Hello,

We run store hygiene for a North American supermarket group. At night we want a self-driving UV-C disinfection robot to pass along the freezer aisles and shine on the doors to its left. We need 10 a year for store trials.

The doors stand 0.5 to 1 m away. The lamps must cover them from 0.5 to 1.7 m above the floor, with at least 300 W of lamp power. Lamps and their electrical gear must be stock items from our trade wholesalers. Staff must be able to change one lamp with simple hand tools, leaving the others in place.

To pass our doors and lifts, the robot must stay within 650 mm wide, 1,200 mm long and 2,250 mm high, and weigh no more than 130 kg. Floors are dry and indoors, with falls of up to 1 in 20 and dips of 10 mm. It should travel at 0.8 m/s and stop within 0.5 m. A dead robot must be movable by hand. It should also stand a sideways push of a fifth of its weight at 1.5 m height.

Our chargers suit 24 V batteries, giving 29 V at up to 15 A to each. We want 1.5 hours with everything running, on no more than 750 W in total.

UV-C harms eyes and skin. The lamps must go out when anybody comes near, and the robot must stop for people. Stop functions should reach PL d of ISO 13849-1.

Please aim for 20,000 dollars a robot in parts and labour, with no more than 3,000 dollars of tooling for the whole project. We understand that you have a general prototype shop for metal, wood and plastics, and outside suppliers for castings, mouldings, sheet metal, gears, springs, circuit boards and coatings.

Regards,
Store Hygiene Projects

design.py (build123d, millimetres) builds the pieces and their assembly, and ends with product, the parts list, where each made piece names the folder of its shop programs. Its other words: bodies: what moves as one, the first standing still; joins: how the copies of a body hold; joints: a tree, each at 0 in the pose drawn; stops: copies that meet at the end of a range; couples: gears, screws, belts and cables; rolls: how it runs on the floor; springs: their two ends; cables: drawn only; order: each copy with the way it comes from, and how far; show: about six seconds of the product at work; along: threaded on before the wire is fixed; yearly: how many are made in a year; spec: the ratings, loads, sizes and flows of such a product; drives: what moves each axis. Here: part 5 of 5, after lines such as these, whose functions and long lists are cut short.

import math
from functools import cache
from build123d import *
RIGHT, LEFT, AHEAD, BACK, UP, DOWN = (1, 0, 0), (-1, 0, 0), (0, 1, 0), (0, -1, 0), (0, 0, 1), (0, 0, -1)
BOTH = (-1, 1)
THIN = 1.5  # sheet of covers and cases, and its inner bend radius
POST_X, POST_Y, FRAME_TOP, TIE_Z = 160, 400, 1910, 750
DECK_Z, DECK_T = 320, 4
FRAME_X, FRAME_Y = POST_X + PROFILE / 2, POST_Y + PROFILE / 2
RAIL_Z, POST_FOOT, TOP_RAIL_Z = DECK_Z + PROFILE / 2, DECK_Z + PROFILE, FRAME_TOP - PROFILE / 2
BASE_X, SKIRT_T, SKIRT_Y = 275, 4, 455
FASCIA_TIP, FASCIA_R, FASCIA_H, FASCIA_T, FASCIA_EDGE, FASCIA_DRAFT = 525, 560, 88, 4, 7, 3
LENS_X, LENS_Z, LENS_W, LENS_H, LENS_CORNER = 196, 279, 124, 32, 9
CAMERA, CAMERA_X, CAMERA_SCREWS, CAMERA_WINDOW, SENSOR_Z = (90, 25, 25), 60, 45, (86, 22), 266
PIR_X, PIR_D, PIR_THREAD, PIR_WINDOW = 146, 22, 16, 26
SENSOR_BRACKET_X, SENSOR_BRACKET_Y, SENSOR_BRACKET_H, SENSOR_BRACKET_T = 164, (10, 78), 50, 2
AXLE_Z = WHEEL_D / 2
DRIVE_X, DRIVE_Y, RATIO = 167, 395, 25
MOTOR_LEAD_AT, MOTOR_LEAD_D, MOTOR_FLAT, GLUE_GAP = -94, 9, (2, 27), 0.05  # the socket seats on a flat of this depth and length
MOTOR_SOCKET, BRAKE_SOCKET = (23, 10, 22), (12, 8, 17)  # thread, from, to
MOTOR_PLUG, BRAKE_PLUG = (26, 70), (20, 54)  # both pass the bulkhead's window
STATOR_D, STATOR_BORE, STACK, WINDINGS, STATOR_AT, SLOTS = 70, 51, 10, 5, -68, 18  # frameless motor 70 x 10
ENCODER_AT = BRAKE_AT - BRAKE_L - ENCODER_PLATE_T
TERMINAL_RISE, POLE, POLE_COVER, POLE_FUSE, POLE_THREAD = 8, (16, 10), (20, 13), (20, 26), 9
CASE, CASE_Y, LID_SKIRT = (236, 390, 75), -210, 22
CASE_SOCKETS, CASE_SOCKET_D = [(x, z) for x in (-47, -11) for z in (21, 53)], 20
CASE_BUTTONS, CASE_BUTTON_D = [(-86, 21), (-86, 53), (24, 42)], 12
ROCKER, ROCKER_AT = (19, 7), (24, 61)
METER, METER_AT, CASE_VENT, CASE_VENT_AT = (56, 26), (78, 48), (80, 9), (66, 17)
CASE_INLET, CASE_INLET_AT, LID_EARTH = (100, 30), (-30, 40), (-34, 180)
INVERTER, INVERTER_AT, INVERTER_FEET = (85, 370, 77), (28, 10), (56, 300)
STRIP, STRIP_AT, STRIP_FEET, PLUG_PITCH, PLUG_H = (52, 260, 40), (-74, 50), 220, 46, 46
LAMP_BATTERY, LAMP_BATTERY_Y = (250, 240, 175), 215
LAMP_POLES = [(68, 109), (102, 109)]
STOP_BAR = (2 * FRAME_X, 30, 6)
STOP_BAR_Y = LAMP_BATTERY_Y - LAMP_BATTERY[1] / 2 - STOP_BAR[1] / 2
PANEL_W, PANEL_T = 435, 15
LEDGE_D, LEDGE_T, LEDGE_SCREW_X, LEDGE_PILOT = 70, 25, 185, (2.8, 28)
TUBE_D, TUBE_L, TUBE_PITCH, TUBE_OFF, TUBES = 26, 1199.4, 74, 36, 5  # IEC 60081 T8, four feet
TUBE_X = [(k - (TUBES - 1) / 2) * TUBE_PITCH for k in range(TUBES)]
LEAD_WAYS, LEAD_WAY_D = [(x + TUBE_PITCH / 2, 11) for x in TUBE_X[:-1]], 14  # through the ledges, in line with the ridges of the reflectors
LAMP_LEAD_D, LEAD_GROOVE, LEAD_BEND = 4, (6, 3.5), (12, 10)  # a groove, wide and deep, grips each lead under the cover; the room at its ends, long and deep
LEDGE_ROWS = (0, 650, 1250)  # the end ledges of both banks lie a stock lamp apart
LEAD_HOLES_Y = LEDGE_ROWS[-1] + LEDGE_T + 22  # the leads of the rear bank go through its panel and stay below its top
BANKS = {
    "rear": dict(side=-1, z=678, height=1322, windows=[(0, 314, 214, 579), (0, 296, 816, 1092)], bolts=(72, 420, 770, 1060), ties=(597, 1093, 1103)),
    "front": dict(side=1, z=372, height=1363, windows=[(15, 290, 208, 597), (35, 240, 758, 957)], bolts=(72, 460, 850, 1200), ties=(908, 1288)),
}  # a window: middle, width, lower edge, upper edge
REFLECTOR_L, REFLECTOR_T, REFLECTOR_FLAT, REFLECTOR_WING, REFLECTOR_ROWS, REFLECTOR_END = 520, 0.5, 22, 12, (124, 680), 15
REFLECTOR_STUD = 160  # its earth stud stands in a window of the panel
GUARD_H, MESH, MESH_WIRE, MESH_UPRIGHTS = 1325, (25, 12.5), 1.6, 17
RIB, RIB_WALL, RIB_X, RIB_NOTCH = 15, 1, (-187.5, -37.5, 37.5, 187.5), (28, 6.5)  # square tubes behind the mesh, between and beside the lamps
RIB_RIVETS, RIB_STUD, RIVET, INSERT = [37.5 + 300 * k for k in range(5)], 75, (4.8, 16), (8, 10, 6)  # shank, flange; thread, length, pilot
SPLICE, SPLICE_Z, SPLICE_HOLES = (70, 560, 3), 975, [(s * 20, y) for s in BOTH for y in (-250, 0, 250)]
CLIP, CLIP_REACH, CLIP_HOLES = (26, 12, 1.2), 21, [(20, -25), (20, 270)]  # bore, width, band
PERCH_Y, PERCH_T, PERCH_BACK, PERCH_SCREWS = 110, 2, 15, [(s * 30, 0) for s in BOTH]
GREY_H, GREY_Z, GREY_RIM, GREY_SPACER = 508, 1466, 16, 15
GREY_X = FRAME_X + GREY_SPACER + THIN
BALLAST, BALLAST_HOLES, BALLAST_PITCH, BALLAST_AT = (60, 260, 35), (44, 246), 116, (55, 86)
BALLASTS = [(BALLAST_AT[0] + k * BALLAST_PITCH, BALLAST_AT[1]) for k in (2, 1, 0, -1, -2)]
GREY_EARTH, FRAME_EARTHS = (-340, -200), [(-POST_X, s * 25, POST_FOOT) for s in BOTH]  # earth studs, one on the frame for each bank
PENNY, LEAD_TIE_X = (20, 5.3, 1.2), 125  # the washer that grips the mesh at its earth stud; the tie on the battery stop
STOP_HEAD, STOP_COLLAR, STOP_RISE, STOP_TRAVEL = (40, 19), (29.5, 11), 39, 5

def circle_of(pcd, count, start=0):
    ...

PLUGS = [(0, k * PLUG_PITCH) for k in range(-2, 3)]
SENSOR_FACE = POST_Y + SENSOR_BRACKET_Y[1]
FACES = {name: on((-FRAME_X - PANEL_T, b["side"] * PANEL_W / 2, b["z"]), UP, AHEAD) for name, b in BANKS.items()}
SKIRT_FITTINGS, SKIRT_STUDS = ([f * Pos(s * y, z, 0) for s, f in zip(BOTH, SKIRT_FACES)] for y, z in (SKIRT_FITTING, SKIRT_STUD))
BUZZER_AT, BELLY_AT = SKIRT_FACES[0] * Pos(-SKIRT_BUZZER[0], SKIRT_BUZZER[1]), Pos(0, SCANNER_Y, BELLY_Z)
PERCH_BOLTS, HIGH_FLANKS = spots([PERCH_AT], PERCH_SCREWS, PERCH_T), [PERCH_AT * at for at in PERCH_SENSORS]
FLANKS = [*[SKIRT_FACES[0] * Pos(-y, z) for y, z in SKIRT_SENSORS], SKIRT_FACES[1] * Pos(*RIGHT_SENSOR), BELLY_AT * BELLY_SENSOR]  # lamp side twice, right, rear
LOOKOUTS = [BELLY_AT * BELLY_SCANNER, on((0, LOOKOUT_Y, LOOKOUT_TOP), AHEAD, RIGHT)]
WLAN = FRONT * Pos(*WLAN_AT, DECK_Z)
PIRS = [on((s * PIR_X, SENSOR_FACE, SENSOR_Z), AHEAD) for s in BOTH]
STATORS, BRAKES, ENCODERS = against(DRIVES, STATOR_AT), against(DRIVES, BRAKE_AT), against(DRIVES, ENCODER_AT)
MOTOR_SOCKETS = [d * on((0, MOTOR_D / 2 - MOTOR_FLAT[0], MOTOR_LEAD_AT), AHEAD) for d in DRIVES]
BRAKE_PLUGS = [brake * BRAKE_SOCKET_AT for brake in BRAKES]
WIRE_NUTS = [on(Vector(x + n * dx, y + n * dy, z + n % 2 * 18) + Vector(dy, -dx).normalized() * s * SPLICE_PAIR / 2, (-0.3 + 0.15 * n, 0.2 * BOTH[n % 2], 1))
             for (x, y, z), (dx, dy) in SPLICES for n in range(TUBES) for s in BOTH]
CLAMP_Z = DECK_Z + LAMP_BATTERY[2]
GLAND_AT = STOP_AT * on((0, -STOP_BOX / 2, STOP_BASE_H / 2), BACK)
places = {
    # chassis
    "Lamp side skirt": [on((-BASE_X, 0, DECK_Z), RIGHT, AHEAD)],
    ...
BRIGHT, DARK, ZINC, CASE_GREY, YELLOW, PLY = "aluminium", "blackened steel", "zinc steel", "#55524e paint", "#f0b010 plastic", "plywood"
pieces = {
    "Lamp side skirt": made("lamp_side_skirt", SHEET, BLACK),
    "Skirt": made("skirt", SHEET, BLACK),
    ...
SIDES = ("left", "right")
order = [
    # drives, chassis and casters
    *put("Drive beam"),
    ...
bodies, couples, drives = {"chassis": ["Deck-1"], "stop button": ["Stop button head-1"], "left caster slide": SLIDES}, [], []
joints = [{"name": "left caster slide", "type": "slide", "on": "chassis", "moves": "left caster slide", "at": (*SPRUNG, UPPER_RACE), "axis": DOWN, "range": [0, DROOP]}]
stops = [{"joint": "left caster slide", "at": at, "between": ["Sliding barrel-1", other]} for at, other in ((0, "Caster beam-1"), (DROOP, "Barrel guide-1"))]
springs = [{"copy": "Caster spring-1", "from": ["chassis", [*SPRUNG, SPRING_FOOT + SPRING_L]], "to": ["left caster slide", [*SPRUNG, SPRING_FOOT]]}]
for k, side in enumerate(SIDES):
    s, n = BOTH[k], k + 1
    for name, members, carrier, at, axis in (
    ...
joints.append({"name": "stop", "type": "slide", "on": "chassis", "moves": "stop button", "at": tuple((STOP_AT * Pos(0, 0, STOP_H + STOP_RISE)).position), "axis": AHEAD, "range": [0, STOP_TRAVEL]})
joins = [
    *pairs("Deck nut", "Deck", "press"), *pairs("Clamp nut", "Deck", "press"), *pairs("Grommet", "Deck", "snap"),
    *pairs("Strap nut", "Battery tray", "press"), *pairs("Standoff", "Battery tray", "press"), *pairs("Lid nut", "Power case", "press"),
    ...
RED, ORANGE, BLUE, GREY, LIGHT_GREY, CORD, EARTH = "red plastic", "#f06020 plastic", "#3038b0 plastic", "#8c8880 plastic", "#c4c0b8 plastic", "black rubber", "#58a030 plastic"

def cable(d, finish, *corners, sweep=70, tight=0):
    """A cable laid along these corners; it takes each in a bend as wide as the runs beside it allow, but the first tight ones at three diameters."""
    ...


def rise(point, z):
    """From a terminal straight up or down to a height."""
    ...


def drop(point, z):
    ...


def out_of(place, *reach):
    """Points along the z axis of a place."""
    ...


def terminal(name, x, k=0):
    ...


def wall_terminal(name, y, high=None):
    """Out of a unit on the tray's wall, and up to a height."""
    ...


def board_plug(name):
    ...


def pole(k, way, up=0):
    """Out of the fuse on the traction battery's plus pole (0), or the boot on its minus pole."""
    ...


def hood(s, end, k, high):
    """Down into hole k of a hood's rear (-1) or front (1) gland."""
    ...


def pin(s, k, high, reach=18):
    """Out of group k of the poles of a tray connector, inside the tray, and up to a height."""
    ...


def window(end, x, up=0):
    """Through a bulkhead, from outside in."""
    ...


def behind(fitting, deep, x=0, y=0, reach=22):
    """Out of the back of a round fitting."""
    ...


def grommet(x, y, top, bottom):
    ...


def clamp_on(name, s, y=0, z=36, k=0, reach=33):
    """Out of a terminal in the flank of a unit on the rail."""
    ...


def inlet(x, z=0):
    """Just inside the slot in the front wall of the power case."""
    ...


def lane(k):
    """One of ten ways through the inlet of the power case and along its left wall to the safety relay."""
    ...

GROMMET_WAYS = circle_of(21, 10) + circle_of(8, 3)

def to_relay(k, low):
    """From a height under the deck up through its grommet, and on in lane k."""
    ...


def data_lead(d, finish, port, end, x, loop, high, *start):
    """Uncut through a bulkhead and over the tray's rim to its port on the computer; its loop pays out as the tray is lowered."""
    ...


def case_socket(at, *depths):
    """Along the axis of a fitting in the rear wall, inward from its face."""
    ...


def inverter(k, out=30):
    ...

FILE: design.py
def drive_leads(k, side):
    """What one side sends to its tray connector, and the leads from there to the units in the tray. Motor, brake and encoder unplug at the drive."""
    s, driver = BOTH[k], lambda x: terminal("Motor driver", x, k)
    motor, brake, encoder = MOTOR_SOCKETS[k], BRAKE_PLUGS[k], s * (DRIVE_X + ENCODER_AT - 7)
    camera, tail = s * CAMERA_X, places["Tail light board"][k]
    windings = tuple((STATORS[k] * Pos(0, STATOR_BORE / 2 + 3, STACK + WINDINGS)).position)
    coil, switch = (out_of(brake * Pos(x, 0), BRAKE_SOCKET[1] + BRAKE_PLUG[1])[0] for x in (-3, 3))
    return [
        cable(3, ORANGE, windings, *drop(out_of(motor, 4)[0], windings[2])),  # the cores of the windings and the Hall board
        cable(MOTOR_LEAD_D, ORANGE, *rise(out_of(motor, MOTOR_SOCKET[1] + MOTOR_PLUG[1])[0], 270), *window(1, s * 58, -8), *hood(s, 1, 0, 286)),
        cable(MOTOR_LEAD_D, ORANGE, *pin(s, 0, 272, 32), *drop(driver(-s * 8), 272)),
        cable(4, GREY, *rise((encoder, DRIVE_Y, AXLE_Z + 20), 268), *window(1, s * 24, -10), *hood(s, 1, 2, 274)),
        cable(4, GREY, *pin(s, 2, 250), *drop(driver(-s * 20), 250)),
        cable(4, GREY, *rise(coil, 268), *window(1, s * 44, -10), *hood(s, 1, 1, 272)),
        cable(3.5, GREY, *pin(s, 8, 256), *drop(board_plug(f"{side} brake"), 256)),
        cable(4, YELLOW, *rise(switch, 275), *window(1, s * 34, -3), *to_relay(3 - k, 282)),  # the release switch, straight to the safety relay
        data_lead(4, CORD, 35 + s * 5, 1, s * 48, 96 + s * 4, 294 - s * 2, (camera, SENSOR_FACE, SENSOR_Z), (camera, 448, SENSOR_Z), (s * 48, 400, 284)),
        cable(3.5, GREY, *out_of(tail, 0, -30), (s * 110, -400, LENS_Z), (s * 90, -310, LENS_Z), *window(-1, s * 55, 4), (s * 140, -170, 306), *hood(s, -1, 0, 290)),
        cable(3.5, GREY, *pin(s, 12, 262), *drop(board_plug(f"{side} tail"), 262)),
        cable(4.5, RED, *rise(terminal("Drive contactor", -14 + 8 * k), 250), *drop(driver(s * 40), 244)),
        cable(4.5, CORD, *pole(1, AHEAD, 5 * k - 2.5), (-10 + 16 * k, 60, 268), *drop(driver(s * 28), 240)),
        cable(3.5, YELLOW, *pin(-1, 3 + 2 * k, 240 + 20 * k), *drop(driver(-s * 34), 240 + 20 * k)),  # safe torque off, both channels
        cable(3, YELLOW, *pin(-1, 1 + 8 * k, 235 + 20 * k, 12), *drop(driver(-s * 27), 235 + 20 * k)),  # quick stop, undelayed
        cable(3.5, BLUE, *rise(driver(s * 3), 226 + 52 * k), *pin(-1, 14 + k, 226 + 52 * k, 26)[::-1]),  # encoder and Hall pulses for the speed monitor
    ]


# The five mains cords climb the lamp side in one bundle
BUNDLE_X, BUNDLE_Y = -FRAME_X + SPLICE[2] + CLIP[0] / 2 + CLIP[2], CLIP_HOLES[0][0] - CLIP_REACH
STRANDS = circle_of(18, len(PLUGS), 30)
BALLAST_FACE, BALLAST_TOP = GREY_X - THIN - BALLAST[2], GREY_Z + BALLAST_AT[1] + BALLAST[1] / 2 - 14
BALLAST_Y = [-x for x, _ in BALLASTS]


def strand(k, foot):
    """One cable of the bundle, from a height up through both clips and across the tower."""
    x, y = STRANDS[k]
    low, high = (SPLICE_Z + z for _, z in CLIP_HOLES)
    at = lambda z, spread=1, out=0: (BUNDLE_X + out + spread * x, BUNDLE_Y + spread * y, z)
    return [at(foot, 1, 10), at(low - 130, 1.3, 5), at(low - 40), at(low + 40), at(1130, 1.8, 12), at(high - 40), at(high + 80),
            (-50 + x, 10 + 1.6 * y, 1405 - 1.6 * x), (50 + x, -10 + 1.4 * y, 1515 - 1.2 * x)]


def mains_cord(k):
    plug = tuple((places["Mains plug"][k] * Pos(0, 0, PLUG_H)).position)
    loop = (-128 + 9 * (k % 3), plug[1] + 95 - 14 * k, (505, 545, 495, 570, 600)[k])
    return cable(6.5, CORD, *rise(plug, 535 + 12 * (k % 2)), loop, *strand(k, 690),
                 (BALLAST_FACE - 50, BALLAST_Y[k], BALLAST_TOP + 35), *drop((BALLAST_FACE + 7, BALLAST_Y[k], BALLAST_TOP), BALLAST_TOP + 45))


def on_bank(name, *points):
    return [tuple((FACES[name] * Pos(*p)).position) for p in points]


def lamp_leads(k, name):
    """Every holder has a twin lead of its own to its ballast: two 600 V PTFE cores in a glass-fibre sleeve, which UV-C doesn't harm.
    Each is gripped in its ledge. The lower ones rise behind the reflectors; the upper ones are spliced on the way, core by core."""
    bank, leads, half = BANKS[name], [], LAMP_LEAD_D / 2 + 0.2
    high, low, top = LEAD_HOLES_Y if name == "rear" else bank["height"] + 12, LEAD_GROOVE[1] / 2, LEDGE_ROWS[-1] + LEDGE_T - LEAD_GROOVE[1] / 2
    ways = [LEAD_WAYS[0], LEAD_WAYS[0], (bank["side"] * TUBE_PITCH / 2, LEAD_WAYS[0][1]), LEAD_WAYS[-1], LEAD_WAYS[-1]]
    for n, (x, (way, off)) in enumerate(zip(TUBE_X, ways)):
        tube, finish = k * TUBES + n, (ORANGE, RED, ORANGE, BLUE, RED)[n]
        way += math.copysign(half, x - way)
        ballast = lambda y: drop((BALLAST_FACE + 17, BALLAST_Y[tube // 2] + y * BOTH[tube % 2], BALLAST_TOP), BALLAST_TOP + 55 + 4 * n)
        inward = lambda up: on_bank(name, (way, off + up, high + up), (way, -PANEL_T - 45, high + up))
        caps = WIRE_NUTS[2 * tube:2 * tube + 2]
        splice = (caps[0].position + caps[1].position) / 2
        fork = splice + Vector(-45, 6, -30)
        leads += [
            cable(LAMP_LEAD_D, finish, *on_bank(name, (x, TUBE_OFF, LEDGE_T), (x, TUBE_OFF, low), (way, off + half, low)), *inward(-half), splice + Vector(-28, 14, 5 - 25 * k), *ballast(20), tight=3),
            cable(LAMP_LEAD_D, finish, *on_bank(name, (x, TUBE_OFF, LEDGE_ROWS[-1]), (x, TUBE_OFF, top), (way, off + half, top)), *inward(half), fork - Vector(15, 0, 0), fork, tight=3),
        ]
        for core, cap in enumerate(caps):
            leads += [cable(1.6, finish, fork, *out_of(cap * Pos(-1, 0), -30, 12)), cable(1.6, finish, *out_of(cap * Pos(1, 0), 12, -30), *ballast(7 + 4 * core))]
    return leads


FRAME_LUGS = [(x - 7, y, z + 3) for x, y, z in FRAME_EARTHS]


def bank_earths(k, name, *way):
    """From the bank's stud on the frame up through its ledges: one lead to the stud of each reflector, and one to that of the guard."""
    s = BANKS[name]["side"]
    x, off = -s * TUBE_PITCH / 2, LEAD_WAYS[0][1]
    ends = [[(x + d, off, z - 16), (x + d, -4, z), (-s * 5, -4, z)] for d, z in zip((-3, 3), (row + REFLECTOR_STUD for row in REFLECTOR_ROWS))]
    ends += [[(x, off - 3, RIB_STUD - 20), (-s * RIB_X[-1], off - 3, RIB_STUD), (-s * RIB_X[-1], LEDGE_D - RIB - 12, RIB_STUD)]]
    return [cable(2.5, EARTH, FRAME_LUGS[k], *way, *on_bank(name, (-s * 150, off, -24), (*end[0][:2], -24), *end), sweep=18) for end in ends]


def battery_lead(k, finish, *inside):
    x, y = LAMP_POLES[k]
    top = (x, LAMP_BATTERY_Y + y, CLAMP_Z + (POLE_FUSE, POLE_COVER)[k][1])
    tied = [(at, STOP_BAR_Y + 4.5 - 9 * k, POST_FOOT + STOP_BAR[2] + 5) for at in (LEAD_TIE_X + 19 + 3 * k, LEAD_TIE_X - 40)]
    return cable(9, finish, *rise(top, 565 - 8 * k), (190 - 2 * k, 305 - 14 * k, 525 - 10 * k), (168 + 4 * k, 235, 385 + 14 * k), (156 + 10 * k, 122 - 6 * k, 386), *tied, *inside)


STRIP_END = (STRIP_AT[0], CASE_Y + STRIP_AT[1] + STRIP[1] / 2, DECK_Z + CASE[2] + STRIP[2] / 2)
STOP_OUT = tuple((GLAND_AT * Pos(0, 0, -12)).position)
KEY_SWITCH, CHARGER = SKIRT_FITTINGS
REAR_PLUGS, SCANNER_PLUGS = ([tuple((at * Pos(x, 0, 14)).position) for x in (-10, 10)] for at in LOOKOUTS)

# Rails
#   Drive, 24 V, 25 Ah traction battery, 60 A fuse on its pole, 40 A breaker that also isolates it (6 mm2): the drive contactor feeds two servo drivers
#   (15 A, 30 A peak; 4 mm2). The control board closes the precharge relay, and the contactor 0.5 s later (22 ohm x 2 mF = 44 ms).
#   Both coils draw on the relay's SAFE rail, so a stop or the key opens both.
#   Logic, 24 V, 5 A fuse (1 mm2), through the key switch: the control board (2.2 A with brakes, coils, sensors and safety relay; 4 A fuse), and the
#   converter that gives the computer 12 V, 5 A.
#   Lamps, 24 V, 50 Ah deck battery, 60 A fuse on its pole and 50 A in the case (10 mm2): two contactors in series feed the inverter 19 A, which gives
#   five ballasts 120 V, 3.4 A, behind a ground-fault interrupter. The precharge module bridges the second contactor. The voltmeter has a switch and a fuse of 1 A.
#   Charging, 29 V: a plus and a minus pole of the socket for each battery, each pair behind a 20 A fuse and a diode (2.5 mm2, insulated for 105 degrees), so that no pole is live.
# Loads and inputs
#   Each motor: three phases of 1.5 mm2 and the Hall lines in one screened orange cable to its driver. Each encoder: a grey cable to the same driver.
#   The drivers hang on the computer's CAN. Cameras (USB 3), scanners (Ethernet) and the WLAN aerial, by which jobs, maps and faults pass, plug into the computer itself.
#   All else reaches the tray by its two connectors, of 6 heavy and 50 light poles. Each takes 3 and 15 for motor, encoder, brake and tail light;
#   the right 2 heavy ones more for charging; the left 3 heavy and 18 light ones for the key switch and three leads to the power case:
#     supply, 4 x 1 mm2, to the safety relay's terminals: 24 V (2.1 A; 2.6 at 29 V), 0 V, SAFE (0.8 A), lamp request (SAFE switched through, 0.01 A);
#     signals, 8 of the M12 socket's 12 poles, 50 mA at most: safe torque off 2, quick stop, 0 V, the drive contactor's mirror contact 2, lamp state 2;
#     speed, screened, to the relay's terminals: encoder A, B and a Hall line of each motor, 0 V.
#   Each brake (0.3 A), the coils of drive contactor (0.2 A) and precharge relay (0.02 A) and the tail lights (0.05 A): a low-side switch on the control board.
#   Safety relay, 27 of 28 inputs. Two each: stop button, radio stop, front scanner, rear scanner, the eight person sensors in series, the charging socket's
#   pilot poles, both brakes' release switches in series. Six: speed. One each: reset button, radio reset, lamp request, the buzzer's monitoring contact,
#   the inverter's fault contact, the mirror contacts of the lamp contactors, that of the drive contactor. It won't reset if a contactor has welded.
#   Safety relay, 7 of 8 outputs: quick stop, safe torque off 2, SAFE, lamp contactors 2, buzzer. The lamp state is a contact of the second lamp contactor.
# Stops
#   A stop, or something in a scanner's field, drops the quick-stop line at once: within 0.03 s (0.1 from a scanner) the drivers ramp down at 2 m/s2, and from
#   1 m/s the cart stands in 0.28 m (0.35). After 0.6 s, or as soon as the speed fails to fall, the relay takes away their torque, the contactor and the brakes' 24 V.
#   The rear scanner counts in reverse and in turns. The casters shade its view past the rear corners, so there the speed monitor also trips if the tail moves
#   back or sideways at over 0.3 m/s, and a person sensor stops the drives. The charging plug or either released brake keeps the drives off.
#   A stop or a person drops both lamp contactors at once. The reset button frees only the drives. The lamps are armed by the radio's reset, from outside
#   the sensors' reach, and strike once the relay has sounded the buzzer and read its contact for ten seconds.
#   The inverter's earth goes to studs on the case lid, the ballast panel, the skirts and the frame, and from the frame to a stud on each guard and reflector.
# A cable of several cores is drawn as one strand, without its lugs and plugs
cables = [
    *drive_leads(0, "left"), *drive_leads(1, "right"),
    # traction battery, breaker, fuses and key switch
    cable(6, RED, pole(0, LEFT)[0], (-193, -102, 285), *wall_terminal("Main fuse", 22, 235)[::-1]),
    cable(6, RED, *wall_terminal("Main fuse", -20, 296), (-120, -60, 296), *drop(terminal("Drive contactor", 12), 280)),
    cable(4.5, RED, *wall_terminal("Main fuse", -6), (-215, -160, 178), *wall_terminal("Fuse block", -18)[::-1]),
    cable(3, RED, *wall_terminal("Fuse block", 0, 264), *pin(-1, 10, 264, 12)[::-1]),
    cable(5, CORD, *behind(KEY_SWITCH, 44, reach=80), (-150, 74, 284), *hood(-1, -1, 2, 284)),
    cable(3, RED, *pin(-1, 11, 246), *drop(terminal("Converter", -24), 246)),
    cable(3, CORD, *pole(1, AHEAD), (20, 30, 262), *drop(terminal("Converter", -14), 250)),
    *[cable(3, RED, *rise(terminal("Drive contactor", x), 244), *drop(terminal("Drive precharge", x / 2), 244)) for x in (-18, 18)],
    cable(3.5, GREY, *rise(board_plug("precharge"), 250), (-10, 60, 250), *drop(terminal("Drive precharge", 0), 250)),  # both ends of its relay's coil
    # charging of the traction battery, and the pilot poles
    cable(7, CORD, *behind(CHARGER, 24, 0, -5, 150), (100, 44, 284), *hood(1, -1, 2, 292)),
    cable(4, RED, *pin(1, 3, 246), *drop(terminal("Charge diode", 10), 246)),
    cable(4, RED, *rise(terminal("Charge diode", -10), 278), (-120, -40, 278), *wall_terminal("Fuse block", 18, 272)[::-1]),
    cable(4, CORD, *pin(1, 1, 256), *drop(terminal("Motor driver", 18, 1), 256)),
    cable(3, GREY, *behind(CHARGER, 24, -6, 0), (225, 40, 296), *to_relay(0, 294)),
    # logic
    cable(4.5, GREY, *rise(terminal("Converter", -4), 235), *drop(board_plug("supply"), 235)),
    cable(4.5, GREY, *rise(terminal("Converter", 20), 246), *drop(terminal("Computer", 20), 246)),
    cable(3.5, GREY, *rise(board_plug("computer"), 238), *drop(terminal("Computer", 46), 238)),
    cable(3.5, GREY, *rise(board_plug("drive contactor"), 256), *drop(terminal("Drive contactor", 4), 268)),
    cable(3, GREY, *pin(-1, 7, 254), *drop(terminal("Drive contactor", 0), 254)),  # its mirror contact
    cable(6, GREY, *pin(-1, 4, 284, 26), *drop(board_plug("safety link"), 284)),
    cable(6, GREY, *hood(-1, -1, 1, 276)[::-1], *to_relay(5, 280)),  # the safety relay's supply
    cable(5, BLUE, *hood(-1, -1, 3, 298)[::-1], *to_relay(4, 290)),  # speed
    cable(3.5, GREY, *pin(-1, 6, 276), *drop(board_plug("lamp state"), 276)),
    cable(3, GREY, *behind(BUZZER_AT, 36), (-170, -20, 290), *to_relay(6, 298)),  # the buzzer and its monitoring contact
    cable(4, BLUE, *rise(terminal("Computer", -36), 262), (-88, 110, 262), *drop(terminal("Motor driver", -12), 255)),
    cable(4, BLUE, *rise(terminal("Motor driver", 44), 228), *drop(terminal("Motor driver", -44, 1), 228)),
    data_lead(3, CORD, -22, 1, 38, 108, 306, *out_of(WLAN, -10, -20), *[(SENSOR_BRACKET_X + 14, WLAN.position.Y, z) for z in (300, 279)], (110, 440, 284), (46, 330, 290)),
    # scanners: range data to the computer; supply and both outputs to the safety relay
    data_lead(4, BLUE, 8, -1, 10, 92, 300, *rise(REAR_PLUGS[0], 225), (10, -325, 260)),
    cable(4, YELLOW, *rise(REAR_PLUGS[1], 225), (-10, -325, 260), *window(-1, -10, 6), (-30, -130, 304), *to_relay(8, 294)),
    data_lead(4, BLUE, -8, 1, 12, 84, 301, *rise(SCANNER_PLUGS[1], 256), (48, 459, 256), (48, 420, 258), (20, 380, 284)),
    cable(4, YELLOW, *rise(SCANNER_PLUGS[0], 256), (-48, 459, 256), (-48, 420, 258), (-20, 380, 284), *window(1, -12, 6), (-40, 120, 304), *to_relay(1, 294)),
    # the chain of low person sensors: right side, nose, lamp side, tail
    cable(4, YELLOW, *behind(FLANKS[2], 24, reach=70), (165, 170, 256), *window(1, 62, 6)[::-1], (PIR_X, 400, SENSOR_Z - 12), *behind(PIRS[1], 14, 3)[::-1]),
    cable(4, YELLOW, *behind(PIRS[1], 14, -3, reach=32), *behind(PIRS[0], 14, 3, reach=32)[::-1]),
    cable(4, YELLOW, *behind(PIRS[0], 14, -3), (-PIR_X, 400, SENSOR_Z - 12), *window(1, -62, 6), *behind(FLANKS[1], 24, -4, reach=50)[::-1]),
    cable(4, YELLOW, *behind(FLANKS[1], 24, 4, reach=34), (-222, 150, 306), (-215, -150, 300), *behind(FLANKS[0], 24, -4, reach=34)[::-1]),
    cable(4, YELLOW, *behind(FLANKS[0], 24, 4, reach=40), *window(-1, -35, 6)[::-1], *behind(FLANKS[3], 24, -4)[::-1]),
    cable(4, YELLOW, *behind(FLANKS[3], 24, 4), *window(-1, -22, 6), (-60, -130, 308), *to_relay(7, 294)),
    # the high pair; its lead comes down in the slot of a post
    cable(4, CORD, *behind(HIGH_FLANKS[0], 24, -4, 4, 14), *behind(HIGH_FLANKS[1], 24, 4, 4, 14)[::-1]),
    cable(4, CORD, *behind(HIGH_FLANKS[1], 24, 4, -4, 40), (-188, PERCH_Y + 12, 1862), (-POST_X, PERCH_Y + 62, 1864), (-POST_X, 386, 1864), (-POST_X, 384, 520), (-POST_X, 352, 425), (-152, 310, 366),
          (-150, 120, 371), (-140, 50, 371), (-90, 14, 372), *lane(9), sweep=40),
    # lamp battery to inverter
    battery_lead(0, CORD, (8, 44, 371), inlet(30), (92, -46, 356), *clamp_on("Lamp fuse", 1, reach=47)[::-1]),
    battery_lead(1, CORD, (-25, 40, 372), inlet(-5, 6), (-100, -62, 380), (-100, -330, 378), *case_socket(CASE_SOCKETS[1], 62, 22)),
    cable(7, RED, *clamp_on("Lamp fuse", -1, 4), *clamp_on("Lamp contactor", -1, -10, k=1)[::-1]),
    cable(7, RED, *clamp_on("Lamp contactor", 1, k=1), *clamp_on("Lamp contactor", 1)[::-1]),
    cable(7, RED, *clamp_on("Lamp contactor", -1), (-78, -270, 374), (-78, -356, 366), (-11, -358, 373), case_socket(CASE_SOCKETS[3], 22)[0]),
    *[cable(3, RED, *clamp_on("Lamp contactor", s, -14, 24, reach=16), *clamp_on("Lamp precharge", s, 0, 24, reach=16)[::-1]) for s in BOTH],
    cable(9, CORD, *case_socket(CASE_SOCKETS[3], -26, -75), (-60, -470, 445), (-85, -400, 460), *inverter(0, 45)),
    cable(9, CORD, *case_socket(CASE_SOCKETS[1], -26, -70), (-110, -460, 425), (-125, -370, 470), *inverter(1, 65)),
    cable(7, CORD, *inverter(2, 28)[::-1], (-50, 25, 480), (STRIP_END[0], 55, STRIP_END[2]), STRIP_END),
    # charging of the lamp battery, and the links of the power case
    cable(4, RED, *clamp_on("Lamp fuse", 1, -8, 14, reach=20), *clamp_on("Branch fuses", 1, -6, 14, reach=20)[::-1]),
    cable(4, RED, *clamp_on("Branch fuses", -1, -6, 24, reach=20), *clamp_on("Lamp charge diode", -1, 0, 24, reach=20)[::-1]),
    cable(4, RED, *clamp_on("Lamp charge diode", -1, 0, 14, reach=45), (-90, -310, 329), (-90, -356, 334), *case_socket(CASE_SOCKETS[0], 48, 22)),

    cable(4, CORD, *case_socket((CASE_SOCKETS[1][0] + 6, CASE_SOCKETS[1][1]), 22, 50), *case_socket(CASE_SOCKETS[2], 50, 22)),
    *[cable(5, CORD, *case_socket(CASE_SOCKETS[2 * k], -26, -55 - 10 * k), (-120, -450 - 8 * k, 372 + 16 * k), (-130, -370, 405 + 18 * k), (-129, -170, 345 + 8 * k), (-125, 10 + 14 * k, 350 + 8 * k),
            *grommet(*GROMMET_WAYS[12 - k], 352 + 8 * k, 290), (60, 70 + 10 * k, 288), *behind(CHARGER, 24, 3 * k, 6 - 5 * k, 80)[::-1]) for k in (0, 1)],
    cable(5, CORD, *case_socket(CASE_BUTTONS[0], -16, -40), (-126, -442, 350), (-129, -330, 332), (-129, -10, 332), (-100, 40, 372), *grommet(*GROMMET_WAYS[10], 372, 288), *hood(-1, -1, 4, 292)),  # signals
    cable(5, CORD, *case_socket(CASE_BUTTONS[1], -16, -42), (-118, -440, 420), (-138, -330, 440), (-130, -300, 500), (INVERTER_AT[0] - INVERTER[0] / 2 - 30, -300, 460), (INVERTER_AT[0] - INVERTER[0] / 2, -300, 460)),
    *[cable(4, GREY, *case_socket(at, 14, 42), *clamp_on("Safety relay", -1, -12, 24 + 14 * k, reach=20)[::-1]) for k, at in enumerate(CASE_BUTTONS[:2])],
    cable(3, GREY, *case_socket((CASE_BUTTONS[0][0] + 3, CASE_BUTTONS[0][1] - 2), 14, 30), (-83, -330, 328), *clamp_on("Lamp contactor", -1, -8, 10, reach=38)[::-1]),  # lamp state
    cable(3, GREY, *case_socket(CASE_BUTTONS[2], 20, 42), (78, -363, 345), *clamp_on("Safety relay", 1, -12, 20)[::-1]),
    cable(4.5, GREY, *clamp_on("Radio stop receiver", 1, -4, 12, reach=16), *clamp_on("Safety relay", 1, 0, 12, reach=16)[::-1]),  # its supply and both stop channels
    cable(3, GREY, *clamp_on("Radio stop receiver", 1, 4, 24, reach=16), *clamp_on("Safety relay", 1, 18, 24, reach=16)[::-1]),  # its reset contact
    cable(3, CORD, *out_of(places["Aerial"][0], -10, -24), (100, -240, 372), *clamp_on("Radio stop receiver", 1, 0, 40)[::-1]),
    *[cable(4, GREY, *clamp_on("Lamp contactor", -1, -18, 10, k, 22 + 8 * k), *clamp_on("Safety relay", -1, 8 - 8 * k, 10, reach=22 + 8 * k)[::-1]) for k in (0, 1)],  # coil and mirror contact
    cable(3, GREY, *case_socket((ROCKER_AT[0] - 5, ROCKER_AT[1]), 16, 46), (104, -355, 372), (106, -280, 345), (106, -150, 335), *clamp_on("Branch fuses", 1, 6, 20, reach=61)[::-1]),
    cable(3, GREY, *case_socket((ROCKER_AT[0] + 5, ROCKER_AT[1]), 16, 34), *case_socket(METER_AT, 34, 20)),
    cable(3, CORD, *case_socket((METER_AT[0] - 16, METER_AT[1]), 20, 45), *case_socket((CASE_SOCKETS[1][0], CASE_SOCKETS[1][1] - 6), 45, 22)),
    # stop button; its slack lies round the foot of the post
    cable(5, LIGHT_GREY, *rise(STOP_OUT, 1060), (126, -400, 960), (128, -368, 800), (150, -372, 620), (196, -366, 545), (202, -420, 470), (186, -432, 427), (150, -432, 396), (126, -415, 384),
          (129, -310, 372), (129, -120, 335), (125, 25, 335), (9, 30, 355), inlet(39, -5), (98, -50, 335), (98, -200, 335), *clamp_on("Safety relay", 1, 0, 32, reach=53)[::-1]),
    # earth
    cable(3, EARTH, (STRIP_END[0] + 20, STRIP_END[1], STRIP_END[2] + 10), (STRIP_END[0] + 20, 5, STRIP_END[2] + 14), (LID_EARTH[0], 5, 436), *drop((LID_EARTH[0], CASE_Y + LID_EARTH[1], DECK_Z + CASE[2] + 8), 432)),
    cable(3, EARTH, (STRIP_END[0] + 14, *STRIP_END[1:]), (STRIP_END[0] + 14, 15, STRIP_END[2]), *grommet(*GROMMET_WAYS[9], 390, 304), (-200, 4, 300), *behind(SKIRT_STUDS[0], 12, reach=28)[::-1]),
    cable(3, EARTH, *behind(SKIRT_STUDS[0], 12), (-215, -8, 311), (215, -8, 311), *behind(SKIRT_STUDS[1], 12)[::-1]),
    cable(3, EARTH, (STRIP_END[0] - 14, *STRIP_END[1:]), (STRIP_END[0] - 14, 45, STRIP_END[2]), (-60, 56, 386), (176, 50, 372), (184, 120, 368), (176, 310, 368), (168, 352, 425), (POST_X, 384, 520), (POST_X, 386, 1150), (POST_X, 350, 1220),
          *[(x, -GREY_EARTH[0], GREY_Z + GREY_EARTH[1]) for x in (158, GREY_X - 12)]),
    *[cable(3, EARTH, (STRIP_END[0] - 20, STRIP_END[1], STRIP_END[2] + 10 * k), (STRIP_END[0] - 20, 5 + 20 * k, STRIP_END[2] + 10 * k), *drop(lug, STRIP_END[2])) for k, lug in enumerate(FRAME_LUGS)],
    *bank_earths(0, "rear", (-170, -22, 420), (-200, -30, 560)), *bank_earths(1, "front", (-200, 44, 365)),
    # lamps
    *[mains_cord(k) for k in range(len(PLUGS))], *lamp_leads(0, "rear"), *lamp_leads(1, "front"),
]

product = {
    "name": "UV-C disinfection mobile robot",
    "yearly": 10,  # a prototype tower, built in a handful for trials
    "pieces": pieces,
    "bodies": bodies,
    "joins": joins,
    "joints": joints,
    "stops": stops,
    "springs": springs,
    "couples": couples,
    "drives": drives,
    "rolls": {"along": AHEAD, "wheels": [[f"{side} {kind} wheel", f"{kind.capitalize()} tyre-{k + 1}"] for kind in ("drive", "caster") for k, side in enumerate(SIDES)]},
    "cables": cables,
    "order": order,
    "show": [
        {"light": True, "seconds": 0.5},
        {"move": {"roll": 900}, "seconds": 2.5},
        {"move": {"left caster swivel": 180, "right caster swivel": -180}, "seconds": 0.8},
        {"move": {"roll": 550}, "seconds": 2},
        {"move": {"stop": STOP_TRAVEL}, "seconds": 0.3},
        {"light": False, "seconds": 0.3},
    ],
    "spec": {"grams": 97000, "size": [2 * BASE_X, 2 * FASCIA_TIP, BANKS["rear"]["z"] + GUARD_H], "volts": 24, "watts": 750, "run_hours": 1.5},
}
